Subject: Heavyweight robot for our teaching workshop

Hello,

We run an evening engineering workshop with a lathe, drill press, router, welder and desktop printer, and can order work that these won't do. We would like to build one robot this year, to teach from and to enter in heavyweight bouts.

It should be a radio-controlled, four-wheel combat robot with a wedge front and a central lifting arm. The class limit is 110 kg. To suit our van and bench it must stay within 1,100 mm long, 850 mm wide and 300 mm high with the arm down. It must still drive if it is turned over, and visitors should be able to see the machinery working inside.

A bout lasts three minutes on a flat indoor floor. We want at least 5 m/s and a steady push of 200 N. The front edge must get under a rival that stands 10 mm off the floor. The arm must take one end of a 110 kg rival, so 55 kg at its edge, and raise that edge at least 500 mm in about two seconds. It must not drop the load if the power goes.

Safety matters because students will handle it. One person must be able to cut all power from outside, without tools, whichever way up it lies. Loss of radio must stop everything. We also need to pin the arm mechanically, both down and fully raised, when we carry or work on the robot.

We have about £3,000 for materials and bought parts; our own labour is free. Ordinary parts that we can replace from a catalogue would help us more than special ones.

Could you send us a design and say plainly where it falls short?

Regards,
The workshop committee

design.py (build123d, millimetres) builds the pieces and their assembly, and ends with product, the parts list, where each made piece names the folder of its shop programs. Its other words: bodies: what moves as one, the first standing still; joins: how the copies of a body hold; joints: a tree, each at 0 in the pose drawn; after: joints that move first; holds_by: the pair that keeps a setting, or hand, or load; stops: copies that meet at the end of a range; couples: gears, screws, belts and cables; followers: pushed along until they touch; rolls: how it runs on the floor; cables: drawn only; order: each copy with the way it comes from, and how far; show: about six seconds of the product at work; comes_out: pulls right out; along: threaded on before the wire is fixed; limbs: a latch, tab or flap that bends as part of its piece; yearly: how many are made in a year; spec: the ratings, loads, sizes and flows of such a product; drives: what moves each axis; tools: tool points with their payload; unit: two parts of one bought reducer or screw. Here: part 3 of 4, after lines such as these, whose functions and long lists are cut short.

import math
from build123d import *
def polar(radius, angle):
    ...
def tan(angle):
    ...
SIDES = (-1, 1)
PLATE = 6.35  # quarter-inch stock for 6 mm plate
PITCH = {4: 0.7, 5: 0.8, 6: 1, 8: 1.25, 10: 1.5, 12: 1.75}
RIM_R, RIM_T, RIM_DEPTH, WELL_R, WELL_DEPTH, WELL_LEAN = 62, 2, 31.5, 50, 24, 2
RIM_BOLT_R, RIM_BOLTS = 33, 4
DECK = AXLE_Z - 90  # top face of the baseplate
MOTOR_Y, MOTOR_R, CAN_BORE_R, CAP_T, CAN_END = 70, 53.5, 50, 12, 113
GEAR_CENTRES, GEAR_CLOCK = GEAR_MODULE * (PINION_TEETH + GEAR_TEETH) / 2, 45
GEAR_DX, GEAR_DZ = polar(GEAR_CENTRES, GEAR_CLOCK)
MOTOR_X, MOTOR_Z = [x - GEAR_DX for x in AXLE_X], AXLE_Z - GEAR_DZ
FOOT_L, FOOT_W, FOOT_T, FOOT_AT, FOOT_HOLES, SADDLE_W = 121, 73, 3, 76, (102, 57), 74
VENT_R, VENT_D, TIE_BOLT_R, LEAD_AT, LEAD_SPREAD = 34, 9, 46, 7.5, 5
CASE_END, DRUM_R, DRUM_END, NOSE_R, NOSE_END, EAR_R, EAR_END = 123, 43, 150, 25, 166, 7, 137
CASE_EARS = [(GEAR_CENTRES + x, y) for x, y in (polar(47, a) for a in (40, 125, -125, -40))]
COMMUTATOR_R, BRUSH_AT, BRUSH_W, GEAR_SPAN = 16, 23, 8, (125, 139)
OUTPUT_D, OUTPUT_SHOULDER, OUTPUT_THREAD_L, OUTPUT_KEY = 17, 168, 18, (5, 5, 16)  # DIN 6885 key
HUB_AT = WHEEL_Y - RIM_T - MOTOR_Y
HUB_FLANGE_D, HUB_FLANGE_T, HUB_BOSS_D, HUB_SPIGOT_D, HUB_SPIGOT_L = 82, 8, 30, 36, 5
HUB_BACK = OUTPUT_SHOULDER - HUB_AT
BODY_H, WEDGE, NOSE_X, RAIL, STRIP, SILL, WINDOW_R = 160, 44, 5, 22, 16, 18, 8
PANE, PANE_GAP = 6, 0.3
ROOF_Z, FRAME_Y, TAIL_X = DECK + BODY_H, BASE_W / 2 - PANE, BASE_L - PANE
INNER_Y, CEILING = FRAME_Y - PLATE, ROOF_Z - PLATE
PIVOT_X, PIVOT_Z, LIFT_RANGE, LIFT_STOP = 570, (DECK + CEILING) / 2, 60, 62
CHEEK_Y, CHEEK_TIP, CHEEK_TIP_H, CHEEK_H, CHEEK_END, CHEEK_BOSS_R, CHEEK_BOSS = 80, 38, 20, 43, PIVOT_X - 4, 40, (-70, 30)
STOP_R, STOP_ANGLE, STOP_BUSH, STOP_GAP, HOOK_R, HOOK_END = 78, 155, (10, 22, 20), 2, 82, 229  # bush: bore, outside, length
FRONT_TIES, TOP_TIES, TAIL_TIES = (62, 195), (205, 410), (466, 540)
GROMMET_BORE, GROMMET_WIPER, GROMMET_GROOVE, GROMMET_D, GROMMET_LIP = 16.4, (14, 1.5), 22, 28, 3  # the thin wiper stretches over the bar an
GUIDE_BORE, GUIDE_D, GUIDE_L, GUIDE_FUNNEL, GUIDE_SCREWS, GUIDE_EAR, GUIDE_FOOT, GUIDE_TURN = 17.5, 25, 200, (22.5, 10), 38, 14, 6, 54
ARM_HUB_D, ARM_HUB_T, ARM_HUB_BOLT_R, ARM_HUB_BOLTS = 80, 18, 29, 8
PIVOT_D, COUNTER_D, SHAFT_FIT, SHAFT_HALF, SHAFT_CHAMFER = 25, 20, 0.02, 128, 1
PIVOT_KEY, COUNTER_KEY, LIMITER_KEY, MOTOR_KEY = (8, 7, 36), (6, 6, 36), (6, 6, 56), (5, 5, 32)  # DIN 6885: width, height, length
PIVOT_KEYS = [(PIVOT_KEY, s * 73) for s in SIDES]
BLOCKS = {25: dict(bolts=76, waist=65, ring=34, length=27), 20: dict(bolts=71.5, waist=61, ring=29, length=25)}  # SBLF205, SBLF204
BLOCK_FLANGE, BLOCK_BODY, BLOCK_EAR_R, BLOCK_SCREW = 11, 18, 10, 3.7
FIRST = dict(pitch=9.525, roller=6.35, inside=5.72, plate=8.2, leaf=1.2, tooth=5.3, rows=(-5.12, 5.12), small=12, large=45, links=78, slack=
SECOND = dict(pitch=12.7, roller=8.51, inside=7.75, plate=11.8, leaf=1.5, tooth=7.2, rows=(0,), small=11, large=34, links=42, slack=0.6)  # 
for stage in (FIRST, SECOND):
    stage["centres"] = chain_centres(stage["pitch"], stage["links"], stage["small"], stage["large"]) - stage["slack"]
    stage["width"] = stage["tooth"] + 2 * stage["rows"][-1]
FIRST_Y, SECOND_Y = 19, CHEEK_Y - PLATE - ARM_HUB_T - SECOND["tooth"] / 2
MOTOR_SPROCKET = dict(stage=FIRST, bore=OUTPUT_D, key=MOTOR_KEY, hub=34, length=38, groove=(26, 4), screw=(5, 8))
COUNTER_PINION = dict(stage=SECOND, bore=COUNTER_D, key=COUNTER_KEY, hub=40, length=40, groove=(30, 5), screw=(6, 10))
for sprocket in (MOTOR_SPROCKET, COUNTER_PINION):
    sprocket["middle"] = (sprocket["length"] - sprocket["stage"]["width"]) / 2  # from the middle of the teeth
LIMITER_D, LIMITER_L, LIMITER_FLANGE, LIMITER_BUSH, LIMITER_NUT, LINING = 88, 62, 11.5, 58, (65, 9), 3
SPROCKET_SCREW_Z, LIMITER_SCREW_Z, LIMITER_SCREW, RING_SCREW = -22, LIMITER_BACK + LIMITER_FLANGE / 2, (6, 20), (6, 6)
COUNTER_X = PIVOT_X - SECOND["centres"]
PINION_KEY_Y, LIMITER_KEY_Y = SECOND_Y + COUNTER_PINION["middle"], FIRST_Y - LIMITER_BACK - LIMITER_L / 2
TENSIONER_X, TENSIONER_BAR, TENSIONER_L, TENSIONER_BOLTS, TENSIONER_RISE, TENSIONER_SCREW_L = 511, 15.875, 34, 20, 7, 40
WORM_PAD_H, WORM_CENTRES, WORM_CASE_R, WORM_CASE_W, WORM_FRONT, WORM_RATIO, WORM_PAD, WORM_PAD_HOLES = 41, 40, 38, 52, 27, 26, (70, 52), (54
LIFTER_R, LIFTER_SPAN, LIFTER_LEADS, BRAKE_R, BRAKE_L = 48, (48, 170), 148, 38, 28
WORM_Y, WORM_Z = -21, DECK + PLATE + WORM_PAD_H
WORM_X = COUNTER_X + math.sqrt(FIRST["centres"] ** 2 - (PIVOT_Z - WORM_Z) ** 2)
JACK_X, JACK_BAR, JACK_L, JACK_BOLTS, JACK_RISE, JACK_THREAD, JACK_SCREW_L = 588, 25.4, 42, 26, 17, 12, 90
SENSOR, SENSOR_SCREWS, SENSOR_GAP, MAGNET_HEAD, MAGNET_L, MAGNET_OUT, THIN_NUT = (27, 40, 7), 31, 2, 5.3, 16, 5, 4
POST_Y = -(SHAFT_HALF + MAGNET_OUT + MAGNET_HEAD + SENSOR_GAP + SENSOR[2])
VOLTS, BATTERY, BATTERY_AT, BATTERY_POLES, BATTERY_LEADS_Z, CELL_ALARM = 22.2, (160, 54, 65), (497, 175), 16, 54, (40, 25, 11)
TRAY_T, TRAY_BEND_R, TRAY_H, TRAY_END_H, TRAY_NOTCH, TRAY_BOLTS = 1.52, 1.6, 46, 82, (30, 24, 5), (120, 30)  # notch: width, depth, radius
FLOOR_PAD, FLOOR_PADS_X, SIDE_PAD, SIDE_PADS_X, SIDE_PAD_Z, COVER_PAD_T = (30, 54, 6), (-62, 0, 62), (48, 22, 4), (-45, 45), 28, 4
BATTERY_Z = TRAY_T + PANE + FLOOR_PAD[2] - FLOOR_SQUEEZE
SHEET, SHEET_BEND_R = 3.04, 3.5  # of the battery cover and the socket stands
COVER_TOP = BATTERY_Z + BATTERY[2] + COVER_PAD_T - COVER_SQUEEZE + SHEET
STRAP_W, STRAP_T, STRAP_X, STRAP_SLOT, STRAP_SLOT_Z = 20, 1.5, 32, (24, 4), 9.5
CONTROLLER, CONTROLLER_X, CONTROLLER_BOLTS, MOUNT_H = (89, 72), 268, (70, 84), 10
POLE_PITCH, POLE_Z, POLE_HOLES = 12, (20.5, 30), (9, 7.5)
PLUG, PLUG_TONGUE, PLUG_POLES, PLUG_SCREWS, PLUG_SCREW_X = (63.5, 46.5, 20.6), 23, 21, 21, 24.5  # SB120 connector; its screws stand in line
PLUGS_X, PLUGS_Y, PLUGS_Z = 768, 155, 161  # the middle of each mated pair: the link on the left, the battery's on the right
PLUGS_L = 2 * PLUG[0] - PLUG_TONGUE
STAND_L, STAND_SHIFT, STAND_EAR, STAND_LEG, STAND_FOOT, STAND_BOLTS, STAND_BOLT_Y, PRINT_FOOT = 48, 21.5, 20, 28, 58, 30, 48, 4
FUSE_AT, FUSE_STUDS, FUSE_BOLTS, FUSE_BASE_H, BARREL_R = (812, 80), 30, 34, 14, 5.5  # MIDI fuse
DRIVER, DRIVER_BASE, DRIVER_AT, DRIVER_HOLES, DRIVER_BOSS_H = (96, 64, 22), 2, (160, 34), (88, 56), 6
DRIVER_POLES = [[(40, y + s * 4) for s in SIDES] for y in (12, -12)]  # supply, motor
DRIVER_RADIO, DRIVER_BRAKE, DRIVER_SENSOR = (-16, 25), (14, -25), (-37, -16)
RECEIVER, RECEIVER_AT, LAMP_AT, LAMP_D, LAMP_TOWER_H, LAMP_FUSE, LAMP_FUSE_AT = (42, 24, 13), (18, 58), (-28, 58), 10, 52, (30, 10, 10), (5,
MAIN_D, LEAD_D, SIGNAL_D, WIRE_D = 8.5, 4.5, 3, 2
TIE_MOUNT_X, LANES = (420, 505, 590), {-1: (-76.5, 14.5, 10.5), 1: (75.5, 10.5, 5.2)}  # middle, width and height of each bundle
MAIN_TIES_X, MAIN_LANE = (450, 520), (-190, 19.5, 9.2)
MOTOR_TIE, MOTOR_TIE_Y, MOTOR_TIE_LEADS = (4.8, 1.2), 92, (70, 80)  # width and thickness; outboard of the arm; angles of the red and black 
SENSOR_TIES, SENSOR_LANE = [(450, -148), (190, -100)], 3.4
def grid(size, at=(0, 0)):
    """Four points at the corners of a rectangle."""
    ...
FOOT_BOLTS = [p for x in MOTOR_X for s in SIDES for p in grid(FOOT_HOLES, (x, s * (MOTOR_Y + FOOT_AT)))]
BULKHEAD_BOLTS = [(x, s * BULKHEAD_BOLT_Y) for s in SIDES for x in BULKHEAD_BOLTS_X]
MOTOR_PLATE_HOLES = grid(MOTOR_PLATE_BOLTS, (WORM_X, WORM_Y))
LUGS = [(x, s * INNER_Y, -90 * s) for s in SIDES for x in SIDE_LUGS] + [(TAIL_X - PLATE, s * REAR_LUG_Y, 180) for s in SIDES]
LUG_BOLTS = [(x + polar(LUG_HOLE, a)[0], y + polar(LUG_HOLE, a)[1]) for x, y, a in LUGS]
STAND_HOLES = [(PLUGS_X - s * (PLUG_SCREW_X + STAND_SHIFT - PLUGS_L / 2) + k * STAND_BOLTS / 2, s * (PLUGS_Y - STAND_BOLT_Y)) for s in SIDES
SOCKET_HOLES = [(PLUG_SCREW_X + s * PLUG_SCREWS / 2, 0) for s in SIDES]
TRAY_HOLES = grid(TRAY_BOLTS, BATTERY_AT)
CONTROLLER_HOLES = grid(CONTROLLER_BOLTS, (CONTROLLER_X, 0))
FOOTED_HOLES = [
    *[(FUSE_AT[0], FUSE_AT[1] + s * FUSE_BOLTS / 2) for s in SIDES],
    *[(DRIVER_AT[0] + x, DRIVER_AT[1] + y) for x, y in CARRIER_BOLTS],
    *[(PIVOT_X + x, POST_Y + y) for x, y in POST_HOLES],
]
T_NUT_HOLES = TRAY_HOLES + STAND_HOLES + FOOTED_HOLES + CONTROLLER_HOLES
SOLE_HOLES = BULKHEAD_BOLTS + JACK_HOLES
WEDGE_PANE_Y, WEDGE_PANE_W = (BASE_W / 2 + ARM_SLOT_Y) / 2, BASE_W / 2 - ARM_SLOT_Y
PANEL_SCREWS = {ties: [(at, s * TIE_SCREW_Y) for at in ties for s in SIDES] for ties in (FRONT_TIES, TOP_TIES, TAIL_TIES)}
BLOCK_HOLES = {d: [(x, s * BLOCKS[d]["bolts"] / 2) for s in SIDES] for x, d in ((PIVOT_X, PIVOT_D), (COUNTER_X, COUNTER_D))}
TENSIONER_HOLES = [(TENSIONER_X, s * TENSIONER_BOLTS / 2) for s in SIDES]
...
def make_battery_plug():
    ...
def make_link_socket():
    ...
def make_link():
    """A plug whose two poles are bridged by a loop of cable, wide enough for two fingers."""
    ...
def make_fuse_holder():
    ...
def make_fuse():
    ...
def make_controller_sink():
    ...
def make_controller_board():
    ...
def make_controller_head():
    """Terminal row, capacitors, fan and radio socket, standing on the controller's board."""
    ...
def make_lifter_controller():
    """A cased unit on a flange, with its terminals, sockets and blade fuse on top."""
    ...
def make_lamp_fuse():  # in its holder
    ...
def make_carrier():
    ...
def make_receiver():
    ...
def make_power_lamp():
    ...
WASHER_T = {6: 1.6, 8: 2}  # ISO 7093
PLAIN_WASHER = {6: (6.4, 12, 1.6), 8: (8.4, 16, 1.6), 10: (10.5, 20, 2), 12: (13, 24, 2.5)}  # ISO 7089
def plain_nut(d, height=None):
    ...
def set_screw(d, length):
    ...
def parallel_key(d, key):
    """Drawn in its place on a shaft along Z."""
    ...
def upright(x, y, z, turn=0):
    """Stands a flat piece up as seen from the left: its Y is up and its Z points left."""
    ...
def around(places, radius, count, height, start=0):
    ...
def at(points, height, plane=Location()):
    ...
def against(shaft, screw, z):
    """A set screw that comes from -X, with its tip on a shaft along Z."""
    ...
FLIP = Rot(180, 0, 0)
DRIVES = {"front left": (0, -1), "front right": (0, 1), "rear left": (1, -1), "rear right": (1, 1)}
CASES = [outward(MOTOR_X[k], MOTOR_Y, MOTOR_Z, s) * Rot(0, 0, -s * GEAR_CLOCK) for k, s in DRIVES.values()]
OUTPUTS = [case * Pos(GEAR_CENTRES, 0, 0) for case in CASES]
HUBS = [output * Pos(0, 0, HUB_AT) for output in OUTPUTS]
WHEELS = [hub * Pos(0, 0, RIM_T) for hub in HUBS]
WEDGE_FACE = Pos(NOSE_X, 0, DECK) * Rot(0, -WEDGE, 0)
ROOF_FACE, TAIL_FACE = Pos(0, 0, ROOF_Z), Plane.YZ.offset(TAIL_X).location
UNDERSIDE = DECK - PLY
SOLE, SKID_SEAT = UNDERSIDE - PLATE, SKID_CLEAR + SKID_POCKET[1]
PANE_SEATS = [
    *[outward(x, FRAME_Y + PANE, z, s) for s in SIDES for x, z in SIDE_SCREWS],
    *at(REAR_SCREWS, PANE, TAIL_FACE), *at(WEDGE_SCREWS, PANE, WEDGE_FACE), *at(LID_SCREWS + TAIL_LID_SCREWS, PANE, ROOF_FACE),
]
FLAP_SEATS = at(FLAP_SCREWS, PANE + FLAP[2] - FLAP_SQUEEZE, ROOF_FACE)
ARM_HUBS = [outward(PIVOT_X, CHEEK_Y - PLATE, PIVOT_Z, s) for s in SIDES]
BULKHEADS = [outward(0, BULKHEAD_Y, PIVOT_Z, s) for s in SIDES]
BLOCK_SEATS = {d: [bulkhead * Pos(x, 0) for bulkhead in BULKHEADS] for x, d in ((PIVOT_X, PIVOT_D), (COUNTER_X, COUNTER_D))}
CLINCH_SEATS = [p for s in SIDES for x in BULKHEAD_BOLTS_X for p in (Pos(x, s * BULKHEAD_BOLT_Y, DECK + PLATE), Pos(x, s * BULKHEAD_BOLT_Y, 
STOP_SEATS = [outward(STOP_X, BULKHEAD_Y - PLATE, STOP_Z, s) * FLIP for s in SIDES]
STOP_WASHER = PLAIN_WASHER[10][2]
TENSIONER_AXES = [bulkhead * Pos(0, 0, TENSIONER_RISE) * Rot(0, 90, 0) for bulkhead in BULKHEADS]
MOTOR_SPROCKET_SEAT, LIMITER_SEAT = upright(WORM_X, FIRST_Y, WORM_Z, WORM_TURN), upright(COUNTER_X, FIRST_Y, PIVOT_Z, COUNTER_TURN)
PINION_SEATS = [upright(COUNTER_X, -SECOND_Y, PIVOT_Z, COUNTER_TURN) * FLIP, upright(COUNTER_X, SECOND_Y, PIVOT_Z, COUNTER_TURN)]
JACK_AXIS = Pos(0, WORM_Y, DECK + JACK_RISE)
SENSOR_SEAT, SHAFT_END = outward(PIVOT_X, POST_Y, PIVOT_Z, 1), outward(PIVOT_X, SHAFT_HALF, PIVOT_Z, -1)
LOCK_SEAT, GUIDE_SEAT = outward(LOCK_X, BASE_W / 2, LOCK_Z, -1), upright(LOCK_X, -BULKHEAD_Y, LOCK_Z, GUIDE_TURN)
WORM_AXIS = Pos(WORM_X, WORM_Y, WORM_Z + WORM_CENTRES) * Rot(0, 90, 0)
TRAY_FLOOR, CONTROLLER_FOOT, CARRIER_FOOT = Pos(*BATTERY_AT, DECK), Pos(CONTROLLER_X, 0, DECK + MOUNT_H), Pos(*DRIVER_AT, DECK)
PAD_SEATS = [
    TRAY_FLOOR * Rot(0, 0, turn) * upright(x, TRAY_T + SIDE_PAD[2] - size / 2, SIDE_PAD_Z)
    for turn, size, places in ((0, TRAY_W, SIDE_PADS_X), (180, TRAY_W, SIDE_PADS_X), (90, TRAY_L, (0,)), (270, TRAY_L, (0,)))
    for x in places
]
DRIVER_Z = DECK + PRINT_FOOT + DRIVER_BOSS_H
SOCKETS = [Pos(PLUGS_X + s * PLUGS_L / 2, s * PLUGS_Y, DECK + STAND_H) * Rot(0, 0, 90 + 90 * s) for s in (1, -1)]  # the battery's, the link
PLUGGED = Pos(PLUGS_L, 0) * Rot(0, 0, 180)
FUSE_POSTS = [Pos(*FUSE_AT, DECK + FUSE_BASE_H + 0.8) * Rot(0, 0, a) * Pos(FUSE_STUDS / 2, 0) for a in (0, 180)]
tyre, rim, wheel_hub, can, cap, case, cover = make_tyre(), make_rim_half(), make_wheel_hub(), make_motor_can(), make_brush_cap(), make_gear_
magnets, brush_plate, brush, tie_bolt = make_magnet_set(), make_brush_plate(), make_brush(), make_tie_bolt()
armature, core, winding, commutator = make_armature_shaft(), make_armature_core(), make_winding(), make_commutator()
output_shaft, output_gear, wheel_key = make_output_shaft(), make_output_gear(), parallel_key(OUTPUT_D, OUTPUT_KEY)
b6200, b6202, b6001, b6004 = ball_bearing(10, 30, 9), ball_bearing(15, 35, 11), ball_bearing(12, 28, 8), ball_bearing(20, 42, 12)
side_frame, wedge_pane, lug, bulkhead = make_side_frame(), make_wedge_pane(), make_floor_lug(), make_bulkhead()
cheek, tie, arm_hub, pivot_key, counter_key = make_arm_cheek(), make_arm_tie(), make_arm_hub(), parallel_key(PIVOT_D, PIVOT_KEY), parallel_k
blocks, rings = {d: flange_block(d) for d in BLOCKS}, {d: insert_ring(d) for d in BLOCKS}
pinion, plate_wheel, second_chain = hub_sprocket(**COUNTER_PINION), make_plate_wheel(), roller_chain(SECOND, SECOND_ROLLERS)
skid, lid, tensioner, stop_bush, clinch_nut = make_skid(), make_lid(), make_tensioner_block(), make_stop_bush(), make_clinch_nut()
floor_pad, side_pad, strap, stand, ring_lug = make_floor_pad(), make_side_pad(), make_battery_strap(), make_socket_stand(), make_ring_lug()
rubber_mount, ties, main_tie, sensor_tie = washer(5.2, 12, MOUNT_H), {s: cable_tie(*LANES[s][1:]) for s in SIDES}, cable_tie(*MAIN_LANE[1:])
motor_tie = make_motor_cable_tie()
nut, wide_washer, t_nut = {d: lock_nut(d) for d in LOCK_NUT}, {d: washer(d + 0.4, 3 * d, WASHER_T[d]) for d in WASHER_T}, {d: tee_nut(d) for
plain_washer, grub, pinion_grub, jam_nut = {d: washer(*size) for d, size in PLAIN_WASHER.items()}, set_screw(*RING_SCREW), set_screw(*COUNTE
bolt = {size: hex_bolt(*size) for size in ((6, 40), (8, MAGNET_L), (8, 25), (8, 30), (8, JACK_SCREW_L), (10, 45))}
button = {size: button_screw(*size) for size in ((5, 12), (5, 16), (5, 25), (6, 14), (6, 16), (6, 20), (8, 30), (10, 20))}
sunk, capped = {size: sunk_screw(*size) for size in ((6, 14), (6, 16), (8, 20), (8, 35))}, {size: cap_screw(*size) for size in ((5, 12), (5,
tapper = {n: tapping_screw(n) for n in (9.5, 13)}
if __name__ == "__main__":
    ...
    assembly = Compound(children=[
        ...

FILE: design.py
        *[p * brush for p in around(CASES, 0, 4, BRUSH_AT, 45)],  # Brush
        *[p * magnets for p in CASES],  # Magnet set
        *[p * FLIP * tie_bolt for p in around(CASES, TIE_BOLT_R, 2, 0, 90)],  # Tie bolt
        *[p * case for p in CASES],  # Gear case
        *[p * cover for p in CASES],  # Gear cover
        *[p * capped[5, 25] for c in CASES for p in at(CASE_EARS, EAR_END, c)],  # Case screw
        *[p * Pos(0, 0, 4) * b6200 for p in CASES],  # Brush end bearing
        *[p * Pos(0, 0, CAN_END - 3) * b6202 for p in CASES],  # Pinion bearing
        *[p * Pos(0, 0, CASE_END - 8) * b6001 for p in OUTPUTS],  # Inner output bearing
        *[p * Pos(0, 0, NOSE_END - 15) * b6004 for p in OUTPUTS],  # Outer output bearing
        *[p * armature for p in CASES],  # Armature shaft
        *[p * core for p in CASES],  # Armature core
        *[p * winding for p in CASES],  # Winding
        *[p * commutator for p in CASES],  # Commutator
        *[p * output_shaft for p in OUTPUTS],  # Output shaft
        *[p * output_gear for p in OUTPUTS],  # Output gear
        *[p * Pos(0, 0, (HUB_BACK + HUB_SPIGOT_L - 1) / 2) * wheel_key for p in HUBS],  # Wheel key
        *[p * wheel_hub for p in HUBS],  # Wheel hub
        *[p * tyre for p in WHEELS],  # Tyre
        *[p * way * rim for p in WHEELS for way in (Location(), FLIP)],  # Rim half
        *[p * bolt[8, 25] for p in around(WHEELS, RIM_BOLT_R, RIM_BOLTS, RIM_T)],  # Rim bolt
        *[p * FLIP * nut[8] for p in around(HUBS, RIM_BOLT_R, RIM_BOLTS, -HUB_FLANGE_T)],  # Rim nut
        *[p * Pos(0, 0, HUB_SPIGOT_L) * plain_washer[12] for p in HUBS],  # Axle washer
        *[p * Pos(0, 0, HUB_SPIGOT_L + PLAIN_WASHER[12][2]) * nut[12] for p in HUBS],  # Axle nut
        *[p * FLIP * wide_washer[6] for p in at(FOOT_BOLTS, UNDERSIDE)],  # Foot washer
        *[p * FLIP * bolt[6, 40] for p in at(FOOT_BOLTS, UNDERSIDE - WASHER_T[6])],  # Foot bolt
        *[p * plain_washer[6] for p in at(FOOT_BOLTS, DECK + FOOT_T)],  # Nut washer
        *[p * Rot(0, 0, 30) * nut[6] for p in at(FOOT_BOLTS, DECK + FOOT_T + PLAIN_WASHER[6][2])],  # Foot nut
        *[upright(0, y, 0) * side_frame for y in (-INNER_Y, FRAME_Y)],  # Side frame
        ROOF_FACE * make_roof_frame(),  # Roof frame-1
        WEDGE_FACE * make_wedge_frame(),  # Wedge frame-1
        TAIL_FACE * make_rear_frame(),  # Rear frame-1
        *[Location((x, y, DECK), turn) * lug for x, y, turn in LUGS],  # Floor lug
        *[p * FLIP * bolt[8, 25] for p in at(LUG_BOLTS, UNDERSIDE - WASHER_T[8])],  # Lug bolt
        *[p * FLIP * wide_washer[8] for p in at(LUG_BOLTS, UNDERSIDE)],  # Lug washer
        upright(0, -FRAME_Y, 0) * make_left_pane(),  # Left pane-1
        upright(0, FRAME_Y + PANE, 0) * make_right_pane(),  # Right pane-1
        *[WEDGE_FACE * Pos(0, s * WEDGE_PANE_Y) * wedge_pane for s in SIDES],  # Wedge pane
        TAIL_FACE * make_rear_pane(),  # Rear pane-1
        *[ROOF_FACE * way * lid for way in (Pos(0, 0, PANE) * FLIP, Location())],  # Lid
        ROOF_FACE * make_lid_shield(),  # Lid shield-1
        ROOF_FACE * make_tail_lid(),  # Tail lid-1
        ROOF_FACE * Pos(0, 0, PANE) * make_flap(),  # Flap-1
        *[p * wide_washer[6] for p in FLAP_SEATS],  # Flap washer
        *[p * Pos(0, 0, WASHER_T[6]) * button[6, 16] for p in FLAP_SEATS],  # Flap screw
        *[p * wide_washer[6] for p in PANE_SEATS],  # Pane washer
        *[p * Pos(0, 0, WASHER_T[6]) * button[6, 14] for p in PANE_SEATS],  # Pane screw
        *[upright(0, y, 0) * cheek for y in (PLATE - CHEEK_Y, CHEEK_Y)],  # Arm cheek
        *[p * tie for p in [WEDGE_FACE * Pos(s, 0) for s in FRONT_TIES] + [ROOF_FACE * Pos(x, 0) for x in TOP_TIES + TAIL_TIES]],  # Arm tie
        WEDGE_FACE * make_front_panel(),  # Front panel-1
        ROOF_FACE * make_top_panel(),  # Top panel-1
        ROOF_FACE * make_tail_panel(),  # Tail panel-1
        *[p * sunk[6, 14] for p in at(PANEL_SCREWS[FRONT_TIES], PLATE, WEDGE_FACE) + at(PANEL_SCREWS[TOP_TIES] + PANEL_SCREWS[TAIL_TIES], PLATE, ROOF_FACE)],  # Panel screw
        *[p * arm_hub for p in ARM_HUBS],  # Arm hub
        *[p * button[10, 20] for p in around(ARM_HUBS, ARM_HUB_BOLT_R, 4, PLATE)],  # Cheek screw
        *[upright(PIVOT_X, s * SECOND_Y, PIVOT_Z) * plate_wheel for s in SIDES],  # Plate wheel
        *[p * FLIP * button[10, 20] for p in around(ARM_HUBS, ARM_HUB_BOLT_R, 4, -ARM_HUB_T - SECOND["tooth"], 45)],  # Plate wheel screw
        upright(PIVOT_X, 0, PIVOT_Z) * make_pivot_shaft(),  # Pivot shaft-1
        *[upright(PIVOT_X, y, PIVOT_Z) * pivot_key for _, y in PIVOT_KEYS],  # Pivot key
        upright(COUNTER_X, 0, PIVOT_Z, COUNTER_TURN) * make_countershaft(),  # Countershaft-1
        *[upright(COUNTER_X, s * PINION_KEY_Y, PIVOT_Z, COUNTER_TURN) * counter_key for s in SIDES],  # Counter key
        upright(COUNTER_X, LIMITER_KEY_Y, PIVOT_Z, COUNTER_TURN) * parallel_key(COUNTER_D, LIMITER_KEY),  # Limiter key-1
        MOTOR_SPROCKET_SEAT * hub_sprocket(**MOTOR_SPROCKET),  # Motor sprocket-1
        LIMITER_SEAT * make_counter_wheel(),  # Counter wheel-1
        LIMITER_SEAT * make_torque_limiter(),  # Torque limiter-1
        *[p * pinion for p in PINION_SEATS],  # Counter pinion
        MOTOR_SPROCKET_SEAT * against(OUTPUT_D, MOTOR_SPROCKET["screw"], SPROCKET_SCREW_Z) * set_screw(*MOTOR_SPROCKET["screw"]),  # Motor sprocket screw-1
        LIMITER_SEAT * against(COUNTER_D, LIMITER_SCREW, LIMITER_SCREW_Z) * set_screw(*LIMITER_SCREW),  # Limiter screw-1
        *[p * against(COUNTER_D, COUNTER_PINION["screw"], SPROCKET_SCREW_Z) * pinion_grub for p in PINION_SEATS],  # Counter pinion screw
        upright(COUNTER_X, FIRST_Y, PIVOT_Z, FIRST_SLOPE) * roller_chain(FIRST, FIRST_ROLLERS),  # First chain-1
        *[upright(PIVOT_X, s * SECOND_Y, PIVOT_Z, 180) * second_chain for s in SIDES],  # Second chain
        *[p * bulkhead for p in BULKHEADS],  # Bulkhead
        *[p * clinch_nut for p in CLINCH_SEATS],  # Clinch nut

        *[p * blocks[PIVOT_D] for p in BLOCK_SEATS[PIVOT_D]],  # Pivot block
        *[p * rings[PIVOT_D] for p in BLOCK_SEATS[PIVOT_D]],  # Pivot ring
        *[p * blocks[COUNTER_D] for p in BLOCK_SEATS[COUNTER_D]],  # Counter block
        *[p * rings[COUNTER_D] for p in BLOCK_SEATS[COUNTER_D]],  # Counter ring
        *[p * Pos((d - SHAFT_FIT) / 2 + RING_SCREW[1], 0, BLOCKS[d]["length"] - BLOCK_SCREW) * Rot(0, 90, 0) * grub for d in BLOCKS for p in BLOCK_SEATS[d]],  # Ring screw
        *[p * FLIP * plain_washer[8] for b in BULKHEADS for p in at(BLOCK_HOLES[COUNTER_D], -PLATE, b)],  # Block washer
        *[p * FLIP * bolt[8, 30] for b in BULKHEADS for p in at(BLOCK_HOLES[PIVOT_D], -PLATE, b) + at(BLOCK_HOLES[COUNTER_D], -PLATE - PLAIN_WASHER[8][2], b)],  # Block bolt
        *[p * nut[8] for b in BULKHEADS for d in BLOCKS for p in at(BLOCK_HOLES[d], BLOCK_FLANGE, b)],  # Block nut
        *[p * Pos(TENSIONER_X, 0) * tensioner for p in BULKHEADS],  # Tensioner block
        *[p * FLIP * button[6, 20] for b in BULKHEADS for p in at(TENSIONER_HOLES, -PLATE, b)],  # Tensioner bolt
        *[p * Pos(0, 0, COUNTER_X + BLOCKS[COUNTER_D]["waist"] / 2 + TENSIONER_SCREW_L) * bolt[6, TENSIONER_SCREW_L] for p in TENSIONER_AXES],  # Tensioner screw
        *[p * Pos(0, 0, TENSIONER_X - TENSIONER_BAR / 2) * FLIP * jam_nut for p in TENSIONER_AXES],  # Tensioner nut
        *[p * Pos(0, 0, STOP_WASHER) * stop_bush for p in STOP_SEATS],  # Stop bush
        *[p * Pos(0, 0, z) * plain_washer[10] for p in STOP_SEATS for z in (0, STOP_WASHER + STOP_BUSH[2], -PLATE - STOP_WASHER)],  # Stop washer
        *[p * Pos(0, 0, 2 * STOP_WASHER + STOP_BUSH[2]) * bolt[10, 45] for p in STOP_SEATS],  # Stop bolt
        *[p * Pos(0, 0, -PLATE - STOP_WASHER) * FLIP * nut[10] for p in STOP_SEATS],  # Stop nut
        Pos(0, 0, UNDERSIDE) * make_sole_plate(),  # Sole plate-1
        *[p * FLIP * sunk[8, 35] for p in at(SOLE_HOLES, SOLE)],  # Deck bolt
        *[p * FLIP * button[8, 30] for p in at(MOTOR_PLATE_HOLES, SOLE - PLAIN_WASHER[8][2])],  # Slot bolt
        *[p * FLIP * plain_washer[8] for p in at(MOTOR_PLATE_HOLES, SOLE)],  # Slot washer
        *[p * sunk[8, 20] for p in at(BULKHEAD_BOLTS, ROOF_Z)],  # Roof screw
        Pos(WORM_X, WORM_Y, DECK) * FLIP * make_motor_plate(),  # Motor plate-1
        *[p * FLIP * sunk[6, 16] for p in at(grid(WORM_PAD_HOLES, (WORM_X, WORM_Y)), DECK)],  # Worm case screw
        Pos(WORM_X, WORM_Y, WORM_Z) * make_worm_case(),  # Worm case-1
        upright(WORM_X, WORM_Y, WORM_Z, WORM_TURN) * FLIP * make_worm_wheel(),  # Worm wheel-1
        upright(WORM_X, FIRST_Y + MOTOR_SPROCKET["middle"], WORM_Z, WORM_TURN) * parallel_key(OUTPUT_D, MOTOR_KEY),  # Motor key-1
        WORM_AXIS * make_lifter_motor(),  # Lifter motor-1
        WORM_AXIS * make_lifter_armature(),  # Lifter armature-1
        WORM_AXIS * make_lifter_brake(),  # Lifter brake-1
        Pos(JACK_X, WORM_Y, DECK) * make_jack_block(),  # Jack block-1
        JACK_AXIS * Pos(WORM_X - WORM_PAD[0] / 2 - JACK_SCREW_L, 0) * Rot(0, -90, 0) * bolt[8, JACK_SCREW_L],  # Jack screw-1
        JACK_AXIS * Pos(JACK_X + JACK_BAR / 2, 0) * Rot(0, 90, 0) * plain_nut(8),  # Jam nut-1
        SHAFT_END * Pos(0, 0, MAGNET_OUT) * bolt[8, MAGNET_L],  # Sensor magnet-1
        SHAFT_END * plain_nut(8, THIN_NUT),  # Magnet nut-1
        Pos(PIVOT_X, POST_Y, DECK) * make_sensor_post(),  # Sensor post-1
        SENSOR_SEAT * make_angle_sensor(),  # Angle sensor-1
        *[SENSOR_SEAT * Pos(0, s * SENSOR_SCREWS / 2, SENSOR[2]) * tapper[13] for s in SIDES],  # Sensor screw
        GUIDE_SEAT * make_lock_guide(),  # Lock guide-1
        *[GUIDE_SEAT * Pos(s * GUIDE_SCREWS / 2, 0, GUIDE_FOOT) * button[5, 12] for s in SIDES],  # Guide screw
        LOCK_SEAT * make_grommet(),  # Grommet-1
        LOCK_SEAT * Pos(0, 0, GROMMET_LIP) * make_locking_bar(),  # Locking bar-1
        LOCK_SEAT * Pos(0, 0, GROMMET_LIP) * make_lock_knob(),  # Lock knob-1
        TRAY_FLOOR * make_battery_tray(),  # Battery tray-1
        TRAY_FLOOR * Pos(0, 0, TRAY_T) * make_tray_liner(),  # Tray liner-1
        *[TRAY_FLOOR * Pos(x, 0, TRAY_T + PANE) * floor_pad for x in FLOOR_PADS_X],  # Floor pad
        *[p * side_pad for p in PAD_SEATS],  # Side pad
        TRAY_FLOOR * Pos(0, 0, BATTERY_Z) * make_battery(),  # Battery-1
        TRAY_FLOOR * Pos(0, 0, COVER_TOP) * make_battery_cover(),  # Battery cover-1
        TRAY_FLOOR * Pos(0, 0, COVER_TOP - SHEET - COVER_PAD_T) * make_cover_pad(),  # Cover pad-1
        TRAY_FLOOR * Pos(0, 0, COVER_TOP) * make_cell_alarm(),  # Cell alarm-1
        *[TRAY_FLOOR * Pos(s * STRAP_X, 0) * strap for s in SIDES],  # Battery strap
        *[p * Pos(PLUG_SCREW_X + STAND_SHIFT, 0) * stand for p in SOCKETS],  # Socket stand
        SOCKETS[0] * make_socket(),  # Power socket-1
        SOCKETS[1] * make_link_socket(),  # Link socket-1
        *[p * capped[5, 25] for socket in SOCKETS for p in at(SOCKET_HOLES, PLUG[2], socket)],  # Socket screw
        SOCKETS[0] * PLUGGED * make_battery_plug(),  # Battery plug-1
        SOCKETS[1] * PLUGGED * make_link(),  # Removable link-1
        Pos(*FUSE_AT, DECK) * make_fuse_holder(),  # Fuse holder-1
        Pos(*FUSE_AT, DECK + FUSE_BASE_H) * make_fuse(),  # Fuse-1
        *[p * ring_lug for p in FUSE_POSTS],  # Ring lug
        *[p * Pos(0, 0, 1.5) * capped[5, 12] for p in FUSE_POSTS],  # Fuse screw
        *[p * rubber_mount for p in at(CONTROLLER_HOLES, DECK)],  # Rubber mount
        CONTROLLER_FOOT * make_controller_sink(),  # Controller heat sink-1
        CONTROLLER_FOOT * make_controller_board(),  # Controller board-1
        CONTROLLER_FOOT * make_controller_head(),  # Controller terminals-1
        *[p * button[5, 25] for p in at(CONTROLLER_HOLES, DECK + MOUNT_H + 3)],  # Controller screw
        *[p * button[5, 12] for p in at(TRAY_HOLES, DECK + TRAY_T)],  # Tray screw
        *[p * button[5, 16] for p in at(STAND_HOLES, DECK + SHEET) + at(FOOTED_HOLES, DECK + PRINT_FOOT)],  # Deck screw
        CARRIER_FOOT * make_carrier(),  # Carrier-1
        Pos(*DRIVER_AT, DRIVER_Z) * make_lifter_controller(),  # Lifter controller-1
        *[p * tapper[9.5] for p in at(grid(DRIVER_HOLES, DRIVER_AT), DRIVER_Z + DRIVER_BASE)],  # Carrier screw
        CARRIER_FOOT * Pos(*RECEIVER_AT, PRINT_FOOT) * make_receiver(),  # Receiver-1
        CARRIER_FOOT * Pos(*LAMP_AT, LAMP_TOWER_H) * make_power_lamp(),  # Power lamp-1
        CARRIER_FOOT * Pos(*LAMP_FUSE_AT, PRINT_FOOT) * make_lamp_fuse(),  # Lamp fuse-1
        *[Pos(x, LANES[-1][0], DECK) * ties[-1] for x in TIE_MOUNT_X],  # Left cable tie
        *[Pos(x, LANES[1][0], DECK) * ties[1] for x in TIE_MOUNT_X],  # Right cable tie
        *[Pos(x, MAIN_LANE[0], DECK) * main_tie for x in MAIN_TIES_X],  # Main cable tie
        *[p * sensor_tie for p in at(SENSOR_TIES, DECK)],  # Sensor cable tie
        *[Pos(MOTOR_X[1], s * MOTOR_TIE_Y, MOTOR_Z) * motor_tie for s in SIDES],  # Motor cable tie
    ])


# Wiring
RED, BLACK = "#b0182a rubber", "black rubber"
POLE_X, POLE_LOW, POLE_HIGH = CONTROLLER_X + CONTROLLER[0] / 2 - 7, *(DECK + MOUNT_H + z for z in POLE_Z)
LUG_Z, FLOOR_RUN, DRIVER_TOP = DECK + FUSE_BASE_H + 0.8 + BARREL_R, DECK + 3.6, DRIVER_Z + DRIVER[2]


def lead(d, colour, *corners):
    """A cable along straight runs, with a bend of over three diameters at each corner."""
    corners = [Vector(c) for c in corners]
    ways = [(b - a).normalized() for a, b in zip(corners, corners[1:])]
    points = [(corners[0], ways[0])]
    for corner, into, out in zip(corners[1:], ways, ways[1:]):
        cut = min(3.5 * d, 27) * tan(into.get_angle(out) / 2)
        points += [(corner - into * cut, into), (corner + out * cut, out)]
    points.append((corners[-1], ways[-1]))
    kept = [p for p, before in zip(points, [None] + points) if not before or (p[0] - before[0]).length > 2]
    return {"d": d, "finish": colour, "through": [["chassis", [round(v, 2) for v in p], [round(v, 3) for v in way]] for p, way in kept]}


def cap_exit(axle, side, k):
    """Where a motor's lead starts inside the brush cap, and its first corner."""
    return [(MOTOR_X[axle] + x, side * (MOTOR_Y + LEAD_AT), MOTOR_Z + z) for x, z in (polar(r, GEAR_CLOCK + LEAD_SPREAD * (1 - 2 * k)) for r in (43, 71))]


def front_lead(side, k, colour):
    start, (x, y, z) = cap_exit(0, side, k)
    pole = side * POLE_PITCH * (1.5 + k)
    return lead(LEAD_D, colour, start, (x, y, z), (x + 2, pole, z), (x + 2, pole, POLE_HIGH), (POLE_X, pole, POLE_HIGH))


def rear_lead(side, k, colour):
    start, (x, y, z) = cap_exit(1, side, k)
    pole = side * POLE_PITCH * (1.5 + k)
    if side > 0:
        gap, lane = 59 + 5 * k, 73 + 5 * k
        run = [(x + 24, gap, z), (x + 24, gap, FLOOR_RUN), (660, gap, FLOOR_RUN), (610, lane, FLOOR_RUN), (395 - 4 * k, lane, FLOOR_RUN)]
    else:
        top = FLOOR_RUN + 5
        run = [(x + 30, -74 - 12 * k, z), (x + 30, -74 - 12 * k, top), (722 - 6 * k, -56 - 5 * k, top), (660, -56 - 5 * k, top), (605, -72 - 5 * k, top), (404 - 6 * k, -72 - 5 * k, top)]
    return lead(LEAD_D, colour, start, (x, y, z), *run, (336, pole, POLE_LOW), (POLE_X, pole, POLE_LOW))


def on_carrier(place):
    return DRIVER_AT[0] + place[0], DRIVER_AT[1] + place[1]


def lifter_lead(k, colour):
    x, y, pole = WORM_X + LIFTER_LEADS, WORM_Y - 4 + 8 * k, on_carrier(DRIVER_POLES[1][k])
    gap, lane, high = -61 + 5 * k, -77 + 5 * k, 98 + 7 * k
    return lead(
        LEAD_D, colour, (x, y, WORM_Z + WORM_CENTRES - LIFTER_R + 6), (x, y, FLOOR_RUN), (780, gap, FLOOR_RUN), (660, gap, FLOOR_RUN), (605, lane, FLOOR_RUN),
        (392, lane, FLOOR_RUN), (352, gap + 2, FLOOR_RUN), (pole[0] - 7 * (1 - k), gap + 2, FLOOR_RUN), (pole[0] - 7 * (1 - k), gap + 2, high), (*pole, high), (*pole, DRIVER_TOP - 6),
    )


def brake_lead():
    x, socket, gap, lane, floor = WORM_X + LIFTER_SPAN[1] + BRAKE_L / 2, on_carrier(DRIVER_BRAKE), -65.5, -81.5, FLOOR_RUN - 0.5
    return lead(
        SIGNAL_D, "#2050b0 plastic", (x, WORM_Y, WORM_Z + WORM_CENTRES - BRAKE_R + 6), (x, WORM_Y, floor), (840, gap, floor), (661, gap, floor), (606, lane, floor),
        (391, lane, floor), (351, gap + 2, floor), (socket[0], gap + 2, floor), (socket[0], -24, floor), (socket[0], -24, 86), (*socket, 86), (*socket, DRIVER_TOP - 6),
    )


def jumper(side, colour):
    y, z, pole = side * POLE_PITCH / 2, POLE_HIGH - 1.2, on_carrier(DRIVER_POLES[0][side > 0])
    return lead(LEAD_D, colour, (POLE_X, y, z), (331, y, z), (331, y, 118), (*pole, 118), (*pole, DRIVER_TOP - 6))


def lamp_leads():
    """From the controller's supply poles, which the link feeds directly; the red one passes the lamp's fuse."""
    (x, y), (fx, fy), half, z = on_carrier(LAMP_AT), on_carrier(LAMP_FUSE_AT), POLE_PITCH / 2, POLE_HIGH + 2.4
    fuse, reach, lamp = DECK + PRINT_FOOT + LAMP_FUSE[2] / 2, LAMP_FUSE[0] / 2 - 5, DECK + LAMP_TOWER_H - 9
    leave = lambda side: [(POLE_X, side * half, z), (321, side * half, z), (321, side * half, 100), (236 + 3 * side, 40 + 3 * side, 100)]
    return [
        lead(WIRE_D, RED, *leave(1), (228, fy, fuse), (fx + reach, fy, fuse)),
        lead(WIRE_D, RED, (fx - reach, fy, fuse), (x + 1.5, fy, fuse), (x + 1.5, y, 58), (x + 1.5, y, lamp)),
        lead(WIRE_D, BLACK, *leave(-1), (222, fy, 56), (x - 1.5, fy, 56), (x - 1.5, y, 66), (x - 1.5, y, lamp)),
    ]


def battery_lead(side, colour):
    x, y, z = BATTERY_AT[0] + BATTERY[0] / 2, BATTERY_AT[1] + side * BATTERY_POLES / 2, DECK + BATTERY_Z + BATTERY_LEADS_Z
    pole = PLUGS_Y + side * PLUG_POLES / 2
    return lead(MAIN_D, colour, (x - 6, y, z), (x + 31, y, z), (x + 31, pole, PLUGS_Z), (PLUGS_X - PLUGS_L / 2 + 10, pole, PLUGS_Z))


def main_leads():
    """Two of them cross behind the arm, tied to both rear motors; from the left motor the red one runs to the link, and the black one slants taut to the plate, clear of the tyre."""
    (fx, fy), lug, z, floor = FUSE_AT, FUSE_STUDS / 2 + 12, PLUGS_Z, DECK + 1 + MAIN_LANE[2] / 2
    link, battery = (PLUGS_X + s * (PLUGS_L / 2 - 10) for s in SIDES)
    inner, outer = (PLUGS_Y + s * PLUG_POLES / 2 for s in SIDES)

    def across(k, right, left):
        x, up = polar(MOTOR_R + MAIN_D / 2, MOTOR_TIE_LEADS[k])
        return [(MOTOR_X[1] + x, y, MOTOR_Z + up) for y in (MOTOR_TIE_Y + right, -MOTOR_TIE_Y - left)]

    def forward(side, landing):
        x, y, pole = 385 + 5 * side, MAIN_LANE[0] + 5 * side, side * POLE_PITCH / 2
        return [(landing, y, floor), (x, y, floor), (x, -115, POLE_LOW), (x, pole, POLE_LOW), (POLE_X, pole, POLE_LOW)]

    return [
        lead(MAIN_D, RED, (battery, outer, z), (877, outer, z), (877, fy, LUG_Z), (fx + lug, fy, LUG_Z)),
        lead(MAIN_D, RED, (fx - lug, fy, LUG_Z), (747, fy, LUG_Z), (747, MOTOR_TIE_Y + 30, 130), *across(0, 30, 8), (686, -inner, z), (link, -inner, z)),
        lead(MAIN_D, RED, (link, -outer, z), (654, -outer, z), *forward(1, 543)),
        lead(MAIN_D, BLACK, (battery, inner, z), (850, inner, z), (850, 80, 180), *across(1, 42, 20), (640, -135, 160), *forward(-1, 568)),
    ]


def signal_leads():
    (x, y), radio = on_carrier(RECEIVER_AT), on_carrier(DRIVER_RADIO)
    x, z, front = x + RECEIVER[0] / 2 - 6, DECK + PRINT_FOOT + RECEIVER[2] - 5, CONTROLLER_X - CONTROLLER[0] / 2
    return [
        lead(SIGNAL_D, "#e07818 plastic", (x, y + 5, z), (x, y + 5, 85), (front - 9, 75, 85), (front - 9, 0, POLE_LOW), (front + 5, 0, POLE_LOW)),
        lead(SIGNAL_D, "#e07818 plastic", (x, y - 5, z), (x, y - 5, 81), (*radio, 81), (*radio, DRIVER_TOP - 6)),
    ]


def sensor_lead():
    (_, outer), (_, inner) = SENSOR_TIES
    (x, y), face, floor = on_carrier(DRIVER_SENSOR), POST_Y + SENSOR[2] / 2, DECK + 1 + SENSOR_LANE / 2
    return lead(
        SIGNAL_D, "#8a8d92 plastic", (PIVOT_X - SENSOR[0] / 2 + 5, face, PIVOT_Z), (535, face, PIVOT_Z), (510, outer, floor), (386, outer, floor), (386, inner, floor),
        (x, inner, floor), (x, -30, floor), (x, -30, 82), (x, y, 82), (x, y, DRIVER_TOP - 6),
    )


def balance_lead():
    x, y = BATTERY_AT
    end, low, high = x - BATTERY[0] / 2, DECK + BATTERY_Z + BATTERY_LEADS_Z, DECK + COVER_TOP + CELL_ALARM[2] / 2
    return lead(SIGNAL_D, "white plastic", (end + 6, y, low), (end - 16, y, low), (end - 16, y, high), (x - CELL_ALARM[0] / 2 + 5, y, high))


# Lists of copies
def each(piece, count=1, first=1):
    return [f"{piece}-{first + k}" for k in range(count)]


def of(number, counts):
    """The copies that belong to one of several like groups."""
    return [name for piece, count in counts.items() for name in each(piece, count, number * count + 1)]


def put(copies, way=None, travel=40):
    return {"put": copies, **({"from": list(way), "travel": travel} if way else {})}


def threads(d, *holes, male=False):
    return [{"male": male, "d": d, "pitch": PITCH[d], "from": list(a), "to": list(b)} for a, b in holes]


UP, DOWN, FORE, AFT, LEFT, RIGHT = (0, 0, 1), (0, 0, -1), (-1, 0, 0), (1, 0, 0), (0, -1, 0), (0, 1, 0)
WEDGE_OUT = (polar(1, WEDGE + 90)[0], 0, polar(1, WEDGE + 90)[1])
STATOR = {
    "Motor can": 1, "Brush cap": 1, "Brush plate": 1, "Brush": 4, "Magnet set": 1, "Tie bolt": 2, "Gear case": 1, "Gear cover": 1, "Case screw": 4,
    "Brush end bearing": 1, "Pinion bearing": 1, "Inner output bearing": 1, "Outer output bearing": 1,
}
ROTOR = {"Armature shaft": 1, "Armature core": 1, "Winding": 1, "Commutator": 1}
OUTPUT = {"Output shaft": 1, "Output gear": 1}
WHEEL = {"Tyre": 1, "Rim half": 2}
HUB_SET = {"Wheel key": 1, "Wheel hub": 1, "Rim bolt": 4, "Rim nut": 4, "Axle washer": 1, "Axle nut": 1}
PANELS = ["Front panel-1", "Top panel-1", "Tail panel-1"]
TIES = each("Left cable tie", 3) + each("Right cable tie", 3) + each("Main cable tie", 2) + each("Sensor cable tie", 2)


def drive_steps(n, name, side):
    out, inboard, one = (0, side, 0), (0, -side, 0), lambda piece, count=1: of(n, {piece: count})
    wheel = [put(one("Tyre")), put(one("Rim half", 2)[:1], out, 60), put(one("Rim half", 2)[1:], inboard, 60), put(one("Wheel hub"), inboard, 60), put(one("Rim bolt", 4), out, 60), put(one("Rim nut", 4), inboard)]
    return [
        {"group": f"{name} wheel", "steps": wheel},
        {"group": f"{name} drive", "steps": [
            put(of(n, STATOR | ROTOR | OUTPUT)), put(one("Wheel key"), (GEAR_DX, 0, GEAR_DZ)), put([f"@{name} wheel"], out, 100), put(one("Axle washer"), out, 50), put(one("Axle nut"), out, 50),
        ]},
        put([f"@{name} drive"], UP, 260),
    ]


def hub_steps(n, side):
    inboard, one = (0, -side, 0), lambda piece, count=1: of(n, {piece: count})
    return [put(one("Arm hub")), put(one("Plate wheel"), inboard), put(one("Plate wheel screw", 4), inboard)]


def wall_steps(n, side):
    out, inboard, one = (0, side, 0), (0, -side, 0), lambda piece, count=1: of(n, {piece: count})
    clinched, washers = one("Clinch nut", 6), one("Stop washer", 3)
    return [
        put(one("Bulkhead")), put(clinched[::2], UP, 20), put(clinched[1::2], DOWN, 20),
        put(one("Pivot block") + one("Pivot ring"), out), put(one("Counter block") + one("Counter ring"), out),
        put(one("Block washer", 2), inboard), put(one("Block bolt", 4), inboard), put(one("Block nut", 4), out),
        {"group": f"tensioner {n + 1}", "steps": [put(one("Tensioner block")), put(one("Tensioner screw"), AFT, 50), put(one("Tensioner nut"), FORE)]},
        put([f"@tensioner {n + 1}"], out, 60), put(one("Tensioner bolt", 2), inboard),
        put(washers[:1], inboard), put(one("Stop bush"), inboard), put(washers[1:2], inboard), put(one("Stop bolt"), inboard, 60), put(washers[2:], out), put(one("Stop nut"), out),
    ]


def pane_steps(panes, way, count, first):
    return [put(panes, way, 80), put(each("Pane washer", count, first), way), put(each("Pane screw", count, first), way)]


def radial(turn):
    return polar(1, turn)[0], 0, polar(1, turn)[1]


# Screws in tapped holes and tee nuts take thread locker; those that pass through plastic have a nylon patch instead, which doesn't craze it.
# The baseplate stands on trestles, so that a straight driver reaches the bolts from below.
# The cheeks are welded on a mandrel through their bores. The hubs float until the pivot shaft is through both, and only then are the cheeks screwed to them.
# The chains are closed by their connecting links; the tensioners then set the second chains, and the jack screw the first.
# The sensor's magnet is turned until the lowered arm reads 15 degrees, and locked there by its nut.
ORDER = [
    put(["Baseplate-1"]), put(each("Tee nut", len(T_NUT_HOLES)), DOWN), put(each("Skid nut", 2), UP),
    put(each("Skid", 2), DOWN), put(each("Skid washer", 2), DOWN), put(each("Skid screw", 2), DOWN, 50),
    *[step for n, (name, (_, side)) in enumerate(DRIVES.items()) for step in drive_steps(n, name, side)],
    put(each("Foot washer", 16), DOWN), put(each("Foot bolt", 16), DOWN, 50),
    *[
        {"put": [f"{piece}-{k + 1}" for k in range(16) if k // 2 % 2 == aft], "path": [[0, 0, rise], [40 * aft - 20, 0, 0]]}
        for piece, rise in (("Nut washer", 24), ("Foot nut", 22)) for aft in (0, 1)
    ],
    put(["Carrier-1", *each("Rubber mount", 4), *TIES], UP, 200),
    put(["Controller heat sink-1", "Controller board-1", "Controller terminals-1"], UP, 200),
    put(each("Deck screw", 4, 7) + each("Controller screw", 4), UP, 200),
    put(["Lifter controller-1", "Receiver-1", "Power lamp-1", "Lamp fuse-1"], UP, 200), put(each("Carrier screw", 4), UP, 200),
    {"group": "jack", "steps": [put(["Jack block-1"]), put(["Jack screw-1"], FORE, 100), put(["Jam nut-1"], AFT, 60)]},
    put(["@jack"], UP, 200), put(["Sole plate-1"], DOWN), put(each("Deck bolt", 2, 7), DOWN, 50),
    {"group": "keyed pivot", "steps": [put(["Pivot shaft-1"]), put(each("Pivot key", 2), AFT)]},
    {"group": "magnet", "steps": [put(["Sensor magnet-1"]), put(["Magnet nut-1"], RIGHT)]},
    {"group": "countershaft", "steps": [
        put(["Countershaft-1"]), put(["Limiter key-1"], radial(COUNTER_TURN)), put(["Counter wheel-1", "Torque limiter-1"], RIGHT, 160),
        put(each("Counter key", 2), radial(COUNTER_TURN)), put(["Counter pinion-1"], LEFT, 110), put(["Counter pinion-2"], RIGHT, 110),
        put(["Limiter screw-1", *each("Counter pinion screw", 2)], radial(COUNTER_TURN + 180), 70),
    ]},
    {"group": "left hub", "steps": hub_steps(0, -1)},
    {"group": "right hub", "steps": hub_steps(1, 1)},
    {"group": "left wall", "steps": [*wall_steps(0, -1), put(["Lock guide-1"], LEFT), put(each("Guide screw", 2), LEFT, 220)]},
    {"group": "right wall", "steps": wall_steps(1, 1)},
    {"group": "lifter", "steps": [
        put(["Arm cheek-1"]), put(each("Arm tie", 6), RIGHT), put(["Arm cheek-2"], RIGHT),
        {"put": ["@left hub"], "path": [[0, 40, 0], [0, 0, -170]]}, {"put": ["@right hub"], "path": [[0, -40, 0], [0, 0, -170]]},
        put(["@keyed pivot"], RIGHT, 260), put(each("Cheek screw", 4), LEFT), put(each("Cheek screw", 4, 5), RIGHT),
        {"put": ["@countershaft"], "path": [[-40, 0, 0], [0, 0, -160]]}, put(["@left wall"], LEFT, 80), put(["@right wall"], RIGHT, 80),
        *[{"put": [f"Ring screw-{n}", f"Ring screw-{n + 2}"], "path": [[14, 0, 0], [0, 80 * side, 0]]} for n, side in enumerate(SIDES, 1)],
        {"put": each("Second chain", 2), "in_place": "opened"}, put(["@magnet"], LEFT),
    ]},
    put(["@lifter"], UP, 260), put(each("Deck bolt", 6), DOWN, 50),
    {"group": "lifter motor", "steps": [
        put(["Worm case-1", "Worm wheel-1", "Lifter motor-1", "Lifter armature-1", "Lifter brake-1"]), put(["Motor plate-1"], DOWN), put(each("Worm case screw", 4), DOWN),
        put(["Motor key-1"], radial(WORM_TURN), 15), put(["Motor sprocket-1"], RIGHT), put(["Motor sprocket screw-1"], radial(WORM_TURN + 180), 15),
    ]},
    {"put": ["@lifter motor"], "path": [[45, 0, 0], [0, 0, 220]]},
    put(each("Slot washer", 4), DOWN), put(each("Slot bolt", 4), DOWN, 50), {"put": ["First chain-1"], "in_place": "opened"},
    {"group": "sensor", "steps": [put(["Sensor post-1"]), put(["Angle sensor-1"], RIGHT), put(each("Sensor screw", 2), RIGHT)]},
    {"put": ["@sensor"], "path": [[0, -10, 0], [8, 0, 0], [0, 0, 200]]},
    put(["Battery tray-1", "Fuse holder-1", *each("Socket stand", 2)], UP, 200), put(each("Tray screw", 4) + each("Deck screw", 6) + each("Deck screw", 2, 11), UP, 200),
    put(["Power socket-1", "Link socket-1", "Fuse-1", "Tray liner-1"], UP, 200), put(each("Floor pad", 3), UP, 200), put(each("Side pad", 6), UP, 200),
    put(each("Socket screw", 4) + each("Ring lug", 2), UP, 200), put(each("Fuse screw", 2), UP, 200),
    {"group": "battery cover", "steps": [put(["Battery cover-1"]), put(["Cover pad-1"], DOWN, 60), put(["Cell alarm-1"], UP)]},
    put(["Battery-1"], UP, 200), put(["@battery cover"], UP, 200), {"put": each("Battery strap", 2), "in_place": "threaded"},
    {"put": ["Battery plug-1"], "path": [[-25, 0, 0], [0, 0, 100]]}, {"put": each("Motor cable tie", 2), "in_place": "tied"},
    {"group": "frame", "steps": [
        put(["Side frame-1"]), put(["Rear frame-1"], RIGHT), put(["Roof frame-1"], UP), put(["Wedge frame-1"], WEDGE_OUT), put(["Side frame-2"], RIGHT), put(each("Floor lug", 8), DOWN),
    ]},
    put(["@frame"], UP, 260), put(each("Lug washer", 8), DOWN), put(each("Lug bolt", 8), DOWN, 50), put(each("Roof screw", 6), UP),
    put(PANELS[:1], WEDGE_OUT), put(PANELS[1:2], UP), put(PANELS[2:], UP), put(each("Panel screw", 4), WEDGE_OUT), put(each("Panel screw", 8, 5), UP),
    *pane_steps(["Left pane-1"], LEFT, 8, 1), *pane_steps(["Right pane-1"], RIGHT, 8, 9), *pane_steps(["Rear pane-1"], AFT, 8, 17),
    *pane_steps(each("Wedge pane", 2), WEDGE_OUT, 8, 25),
    {"group": "right lid", "steps": [put(["Lid-2"]), put(["Lid shield-1"], DOWN)]},
    put(["@right lid"], UP, 80), *pane_steps(["Lid-1", "Tail lid-1"], UP, 14, 33),
    put(["Flap-1"], UP), put(each("Flap washer", 3), UP), put(each("Flap screw", 3), UP), put(["Grommet-1"], LEFT),
    {"group": "lock", "steps": [put(["Locking bar-1"]), put(["Lock knob-1"], LEFT)]},
    put(["@lock"], LEFT, 300), put(["Removable link-1"], AFT, 150),
]

GEARED_MOTOR = "MY1020Z brushed geared motor 24 V 450 W 3000 rpm with 6:1 gearbox"
WHEELCHAIR_MOTOR = "wheelchair motor 24 V 450 W 115 rpm with 26:1 worm gearbox and spring-applied brake 24 V 0.5 A 2.2 N m"
LIMITER = "friction torque limiter 88, 50 to 280 N m, bore 20 with keyway, with sprocket 06B-2 45 teeth"
SACK_WHEEL = "puncture-proof sack-truck wheel 4.10/3.50-4, 254 x 78"
SPEED_CONTROLLER = "two-channel brushed motor controller 6 to 33 V, 60 A (120 A peak) a channel, with current limit, lithium cut-off, radio failsafe, fan and 5 V output"
LIFTER_CONTROLLER = "one-channel brushed motor controller 6 to 33 V, 50 A (100 A peak), with ramps, current limit, position input, brake output, radio failsafe and 40 A fuse"
CONNECTOR, LINK_CONNECTOR = "SB120 power connector 240 A, red key", "SB120 power connector 240 A, blue key"
BLUE, STEEL, CAST, WEAR, S355 = "#1020e0 paint", "steel", "aluminium", "wear steel 450 HB", "structural steel S355"


def made(folder, material, finish):
    return {"folder": folder, "material": material, "finish": finish}


def bought(name, finish, material, grams, **more):
    return {"bought": name, "finish": finish, "material": material, "grams": grams, **more}


def standard(size, *pieces):
    return {piece: {"bought": size} for piece in pieces}


PIECES = {
    "Baseplate": made("baseplate", "plywood", "maple"),
    "Skid": made("skid", "HDPE", "black plastic"),
    "Sole plate": made("sole_plate", S355, "dark grey paint"),
    "Side frame": made("side_frame", S355, BLUE),
    "Roof frame": made("roof_frame", S355, BLUE),
    "Wedge frame": made("wedge_frame", S355, BLUE),
    "Rear frame": made("rear_frame", S355, BLUE),
    "Floor lug": made("floor_lug", S355, BLUE),
    "Left pane": made("left_pane", "PC", "clear"),
    "Right pane": made("right_pane", "PC", "clear"),
    "Wedge pane": made("wedge_pane", "PC", "clear"),
    "Rear pane": made("rear_pane", "PC", "clear"),
    "Lid": made("lid", "PC", "clear"),
    "Lid shield": made("lid_shield", WEAR, "dark grey paint"),
    "Tail lid": made("tail_lid", "PC", "clear"),
    "Flap": made("flap", "silicone", "clear"),
    "Wheel hub": made("wheel_hub", "steel C45", "blackened steel"),
    "Arm cheek": made("arm_cheek", WEAR, "#f06a08 paint"),
    "Arm tie": made("arm_tie", S355, "#f06a08 paint"),
    "Front panel": made("front_panel", WEAR, "#e81010 paint"),
    "Top panel": made("top_panel", WEAR, "#f06a08 paint"),
    "Tail panel": made("tail_panel", "aluminium 6061-T6", "#f8f010 paint"),
    "Arm hub": made("arm_hub", "steel C45", "blackened steel"),
    "Pivot shaft": made("pivot_shaft", "alloy steel 42CrMo4", STEEL),
    "Countershaft": made("countershaft", "alloy steel 42CrMo4", STEEL),
    "Bulkhead": made("bulkhead", "aluminium 5052-H32", CAST),
    "Motor plate": made("motor_plate", "stainless steel 304", "stainless steel"),
    "Jack block": made("jack_block", "mild steel S235", "blackened steel"),
    "Tensioner block": made("tensioner_block", "mild steel S235", "blackened steel"),
    "Sensor post": made("sensor_post", "PETG", "black plastic"),
    "Locking bar": made("locking_bar", "alloy steel 42CrMo4", "blackened steel"),

    "Lock guide": made("lock_guide", "PETG", "black plastic"),
    "Battery tray": made("battery_tray", "stainless steel 304", "stainless steel"),
    "Battery cover": made("battery_cover", "stainless steel 304", "stainless steel"),
    "Tray liner": made("tray_liner", "PC", "clear"),
    "Cover pad": made("cover_pad", "foam", "dark grey foam"),
    "Floor pad": made("floor_pad", "foam", "dark grey foam"),
    "Side pad": made("side_pad", "foam", "dark grey foam"),
    "Socket stand": made("socket_stand", "stainless steel 304", "stainless steel"),
    "Carrier": made("carrier", "PETG", "black plastic"),
    "Motor can": bought(GEARED_MOTOR, "black paint", STEEL, 1050),
    "Brush cap": bought(GEARED_MOTOR, CAST, CAST, 190),
    "Brush plate": bought(GEARED_MOTOR, "brown plastic", "bakelite", 35),
    "Brush": bought(GEARED_MOTOR, "dark grey paint", "carbon", 5),
    "Magnet set": bought(GEARED_MOTOR, "#44464a paint", "ferrite", 690),
    "Tie bolt": bought(GEARED_MOTOR, "zinc steel", STEEL, 20),
    "Gear case": bought(GEARED_MOTOR, CAST, CAST, 335),
    "Gear cover": bought(GEARED_MOTOR, CAST, CAST, 205),
    "Case screw": bought(GEARED_MOTOR, "zinc steel", STEEL, 5),
    "Brush end bearing": bought(GEARED_MOTOR, STEEL, STEEL, 32),  # 6200
    "Pinion bearing": bought(GEARED_MOTOR, STEEL, STEEL, 45),  # 6202
    "Inner output bearing": bought(GEARED_MOTOR, STEEL, STEEL, 22),  # 6001
    "Outer output bearing": bought(GEARED_MOTOR, STEEL, STEEL, 69),  # 6004
    "Armature shaft": bought(GEARED_MOTOR, STEEL, STEEL, 175),
    "Armature core": bought(GEARED_MOTOR, "#70757c paint", STEEL, 1130),
    "Winding": bought(GEARED_MOTOR, "copper", "copper", 620),
    "Commutator": bought(GEARED_MOTOR, "copper", "copper", 95),
    "Output shaft": bought(GEARED_MOTOR, STEEL, STEEL, 170, threads=threads(12, ((0, 0, HUB_AT + HUB_SPIGOT_L - 1), (0, 0, HUB_AT + HUB_SPIGOT_L + OUTPUT_THREAD_L)), male=True)),
    "Output gear": bought(GEARED_MOTOR, STEEL, STEEL, 300),
    "Tyre": bought(SACK_WHEEL, "#f0c410 rubber", "rubber", 950),  # skinned polyurethane foam, as firm as a rubber tyre
    "Rim half": bought(SACK_WHEEL, "zinc steel", STEEL, 280),
    "Worm case": bought(WHEELCHAIR_MOTOR, CAST, CAST, 960, threads=threads(6, *[((x, y, -WORM_PAD_H), (x, y, 13 - WORM_PAD_H)) for x, y in grid(WORM_PAD_HOLES)])),
    "Worm wheel": bought(WHEELCHAIR_MOTOR, "bronze", STEEL, 640),
    "Lifter motor": bought(WHEELCHAIR_MOTOR, "black paint", STEEL, 2050),
    "Lifter armature": bought(WHEELCHAIR_MOTOR, "copper", STEEL, 2050),
    "Lifter brake": bought(WHEELCHAIR_MOTOR, "black paint", STEEL, 650),
    **{
        name: bought(
            f"sprocket {chain} {s['stage']['small']} teeth with grooved hub {s['hub']} x {s['length']}, bore {s['bore']} with keyway", "blackened steel", "steel C45", grams,
            threads=threads(s["screw"][0], ((-s["hub"] / 2, 0, SPROCKET_SCREW_Z), (-s["bore"] / 2, 0, SPROCKET_SCREW_Z))),
        )
        for name, s, chain, grams in (("Motor sprocket", MOTOR_SPROCKET, "06B-2", 180), ("Counter pinion", COUNTER_PINION, "08B-1", 280))
    },
    "Torque limiter": bought(LIMITER, "zinc steel", STEEL, 1700, threads=threads(6, ((-LIMITER_D / 2, 0, LIMITER_SCREW_Z), (-COUNTER_D / 2, 0, LIMITER_SCREW_Z)))),
    "Counter wheel": bought(LIMITER, "blackened steel", "steel C45", 1350),
    "Plate wheel": bought("plate sprocket 08B-1 34 teeth, bore 40", "blackened steel", "steel C45", 695),
    "First chain": bought("roller chain 06B-2, 78 links", STEEL, STEEL, 575),
    "Second chain": bought("roller chain 08B-1, 42 links", STEEL, STEEL, 375),
    **{
        piece: part
        for shaft, d, name in (("Pivot", PIVOT_D, "flange bearing block SBLF205, bore 25"), ("Counter", COUNTER_D, "flange bearing block SBLF204, bore 20"))
        for z in [BLOCKS[d]["length"] - BLOCK_SCREW]
        for piece, part in (
            (f"{shaft} block", bought(name, "#2f5d4a paint", "cast iron", 12 * d)),
            (f"{shaft} ring", bought(name, STEEL, STEEL, 4 * d, threads=threads(6, ((BLOCKS[d]["ring"] / 2, 0, z), (d / 2, 0, z))))),
        )
    },
    "Wheel key": bought("parallel key DIN 6885 A 5x5x16", STEEL, "steel C45", 3),
    "Motor key": bought("parallel key DIN 6885 A 5x5x32", STEEL, "steel C45", 6),
    "Counter key": bought("parallel key DIN 6885 A 6x6x36", STEEL, "steel C45", 10),
    "Limiter key": bought("parallel key DIN 6885 A 6x6x56", STEEL, "steel C45", 15),
    "Pivot key": bought("parallel key DIN 6885 A 8x7x36", STEEL, "steel C45", 15),
    "Angle sensor": bought("touchless Hall angle sensor 5 V 12 mA, 90 degrees, with screened lead", "black plastic", "PBT-GF30", 15),
    "Sensor magnet": bought("diametral magnet in a stainless screw M8 x 16", "stainless steel", "stainless steel 304", 12, threads=threads(8, ((0, 0, 0), (0, 0, -MAGNET_L)), male=True)),
    "Stop bush": bought("rubber-metal bush 10 x 22 x 20", "blackened steel", STEEL, 25),
